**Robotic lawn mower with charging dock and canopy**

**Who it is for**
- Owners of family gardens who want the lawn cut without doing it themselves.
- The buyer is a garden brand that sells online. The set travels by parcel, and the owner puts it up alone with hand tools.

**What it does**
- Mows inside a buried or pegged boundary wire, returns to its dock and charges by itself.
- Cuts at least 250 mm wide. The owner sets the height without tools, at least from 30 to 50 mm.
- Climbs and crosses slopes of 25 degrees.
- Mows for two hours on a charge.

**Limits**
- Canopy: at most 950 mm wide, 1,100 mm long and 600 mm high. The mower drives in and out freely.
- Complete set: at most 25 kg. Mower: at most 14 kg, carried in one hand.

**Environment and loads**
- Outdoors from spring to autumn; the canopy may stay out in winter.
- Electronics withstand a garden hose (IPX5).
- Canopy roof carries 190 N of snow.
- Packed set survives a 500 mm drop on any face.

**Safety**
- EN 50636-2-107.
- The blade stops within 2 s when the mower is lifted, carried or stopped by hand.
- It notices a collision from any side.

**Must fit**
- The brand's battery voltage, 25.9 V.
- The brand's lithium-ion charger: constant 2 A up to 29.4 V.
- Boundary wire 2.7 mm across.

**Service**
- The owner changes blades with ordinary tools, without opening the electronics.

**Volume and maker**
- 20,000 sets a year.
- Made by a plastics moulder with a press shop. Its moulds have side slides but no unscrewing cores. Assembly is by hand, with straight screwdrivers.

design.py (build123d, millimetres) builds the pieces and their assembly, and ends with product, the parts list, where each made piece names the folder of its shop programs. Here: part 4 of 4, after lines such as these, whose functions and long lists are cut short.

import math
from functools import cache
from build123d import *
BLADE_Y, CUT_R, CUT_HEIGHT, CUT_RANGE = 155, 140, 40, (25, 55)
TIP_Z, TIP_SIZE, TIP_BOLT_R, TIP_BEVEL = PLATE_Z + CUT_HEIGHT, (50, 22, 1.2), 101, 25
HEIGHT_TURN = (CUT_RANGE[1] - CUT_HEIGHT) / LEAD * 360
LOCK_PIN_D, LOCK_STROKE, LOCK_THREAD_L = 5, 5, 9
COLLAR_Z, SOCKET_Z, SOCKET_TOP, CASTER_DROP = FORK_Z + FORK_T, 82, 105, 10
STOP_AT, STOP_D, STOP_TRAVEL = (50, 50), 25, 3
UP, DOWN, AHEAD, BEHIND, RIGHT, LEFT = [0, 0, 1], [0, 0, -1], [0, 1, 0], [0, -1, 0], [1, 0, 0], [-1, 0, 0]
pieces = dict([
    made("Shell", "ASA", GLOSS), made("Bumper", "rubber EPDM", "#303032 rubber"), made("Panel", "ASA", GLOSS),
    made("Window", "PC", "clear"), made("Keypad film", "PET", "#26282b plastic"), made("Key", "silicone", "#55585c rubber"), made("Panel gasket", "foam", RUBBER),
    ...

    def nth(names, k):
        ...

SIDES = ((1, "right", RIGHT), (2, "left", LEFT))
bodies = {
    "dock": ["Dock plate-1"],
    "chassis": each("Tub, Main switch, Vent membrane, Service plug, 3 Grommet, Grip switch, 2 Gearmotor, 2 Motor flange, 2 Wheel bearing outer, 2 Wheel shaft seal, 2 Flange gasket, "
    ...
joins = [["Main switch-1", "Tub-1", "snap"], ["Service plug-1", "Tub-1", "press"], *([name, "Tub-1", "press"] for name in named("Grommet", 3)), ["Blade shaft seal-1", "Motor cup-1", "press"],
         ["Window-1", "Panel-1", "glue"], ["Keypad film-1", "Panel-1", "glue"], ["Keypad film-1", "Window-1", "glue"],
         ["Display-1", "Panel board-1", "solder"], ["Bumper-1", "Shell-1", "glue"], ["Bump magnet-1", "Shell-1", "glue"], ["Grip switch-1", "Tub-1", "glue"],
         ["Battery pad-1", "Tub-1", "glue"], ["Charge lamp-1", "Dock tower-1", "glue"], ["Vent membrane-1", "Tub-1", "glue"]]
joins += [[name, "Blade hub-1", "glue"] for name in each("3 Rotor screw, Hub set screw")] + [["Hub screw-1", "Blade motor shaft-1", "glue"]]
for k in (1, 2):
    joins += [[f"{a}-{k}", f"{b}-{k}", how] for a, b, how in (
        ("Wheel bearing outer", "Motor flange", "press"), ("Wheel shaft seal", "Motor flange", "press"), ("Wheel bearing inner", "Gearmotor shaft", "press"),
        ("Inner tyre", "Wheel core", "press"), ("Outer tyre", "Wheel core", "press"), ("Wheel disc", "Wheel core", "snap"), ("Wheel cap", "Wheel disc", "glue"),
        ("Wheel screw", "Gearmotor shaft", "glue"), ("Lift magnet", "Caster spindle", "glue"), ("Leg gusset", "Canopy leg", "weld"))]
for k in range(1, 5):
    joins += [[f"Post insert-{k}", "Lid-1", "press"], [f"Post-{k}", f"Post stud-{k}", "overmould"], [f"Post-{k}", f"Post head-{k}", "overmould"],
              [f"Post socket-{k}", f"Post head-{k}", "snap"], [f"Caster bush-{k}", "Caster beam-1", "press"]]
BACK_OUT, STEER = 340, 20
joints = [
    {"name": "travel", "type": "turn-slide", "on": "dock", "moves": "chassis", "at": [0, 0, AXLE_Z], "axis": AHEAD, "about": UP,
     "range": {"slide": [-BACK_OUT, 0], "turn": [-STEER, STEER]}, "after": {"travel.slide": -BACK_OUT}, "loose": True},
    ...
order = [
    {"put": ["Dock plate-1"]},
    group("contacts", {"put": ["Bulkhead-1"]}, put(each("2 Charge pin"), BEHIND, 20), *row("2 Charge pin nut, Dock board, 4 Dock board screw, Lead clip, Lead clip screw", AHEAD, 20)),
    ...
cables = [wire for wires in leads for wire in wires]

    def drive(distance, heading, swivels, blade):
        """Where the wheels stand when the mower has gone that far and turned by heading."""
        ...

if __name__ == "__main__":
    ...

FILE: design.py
    product = {
        "name": "Robotic lawn mower with charging dock and canopy",
        "yearly": 20000,
        "pieces": pieces,
        "bodies": bodies,
        "joins": joins,
        "joints": joints,
        "stops": [{"joint": "travel.slide", "at": 0, "between": ["Caster beam-1", "Bulkhead-1"]},
                  *({"joint": "cutting height", "at": at, "between": ["Motor cup-1", "Cutter cover-1"]} for at in (-HEIGHT_TURN, HEIGHT_TURN)),
                  *({"joint": "height lock", "at": at, "between": ["Index pin-1", "Index plunger-1"]} for at in (0, LOCK_STROKE)),
                  *({"joint": f"{side} swivel.slide", "at": at, "between": [f"{piece}-{k}", f"Caster bush-{2 * k - lower}"]}
                    for k, side, _ in SIDES for at, piece, lower in ((0, "Caster spindle", 1), (-CASTER_DROP, "Spindle clip", 0))),
                  *({"joint": "stop", "at": at, "between": ["Stop button-1", "Stop switch-1"]} for at in (0, STOP_TRAVEL))],
        "followers": [{"joint": f"{side} swivel.slide", "between": [f"Caster wheel-{k}", "Dock plate-1"], "toward": -1} for k, side, _ in SIDES],
        "bends": [[f"Contact leaf-{k}", f"Charge pin-{k}"] for k in (1, 2)],
        "drives": [*({"joint": f"{side} wheel", "by": nth("Gearmotor, Gearmotor shaft", k), "rated": 4.5, "peak": 10, "speed": 300, "brake": False} for k, side, _ in SIDES),
                   {"joint": "blade", "by": ["Blade motor-1", "Blade motor shaft-1"], "rated": 0.18, "peak": 0.33, "speed": 18000, "brake": False}],
        "tools": [{"on": "Blade tip-1", "at": [CUT_R, BLADE_Y, TIP_Z], "payload_kg": 0}],
        "cables": cables,
        "order": order,
        "stands": False,  # dock and canopy are pegged to the lawn
        "mounted": ["Dock plate-1", "Canopy leg-1", "Canopy leg-2"],
        "show": [{"move": {"height lock": LOCK_STROKE}, "seconds": 0.3},
                 {"move": {"cutting height": -HEIGHT_TURN}, "seconds": 0.6},
                 {"move": {"height lock": 0}, "seconds": 0.2},
                 {"move": drive(-20, 0, (180, -180), 0), "seconds": 0.3},
                 {"move": drive(-BACK_OUT, 0, (180, -180), 360), "seconds": 1.3},
                 {"move": drive(-BACK_OUT, STEER, (90, -270), 1440), "seconds": 0.9},
                 {"move": drive(-BACK_OUT, 0, (0, -360), 2520), "seconds": 0.9},
                 {"move": drive(0, 0, (0, -360), 3600), "seconds": 1.4},
                 {"move": {"stop": STOP_TRAVEL}, "seconds": 0.4}],
        "spec": {"grams": 20000, "size": [820, 1000, 470], "volts": 25.9, "ip": 5, "run_hours": 2,
                 "loads": [{"on": "Roof sheet-1", "newtons": 190, "way": DOWN}]},  # snow, 0.25 kN/m2
    }
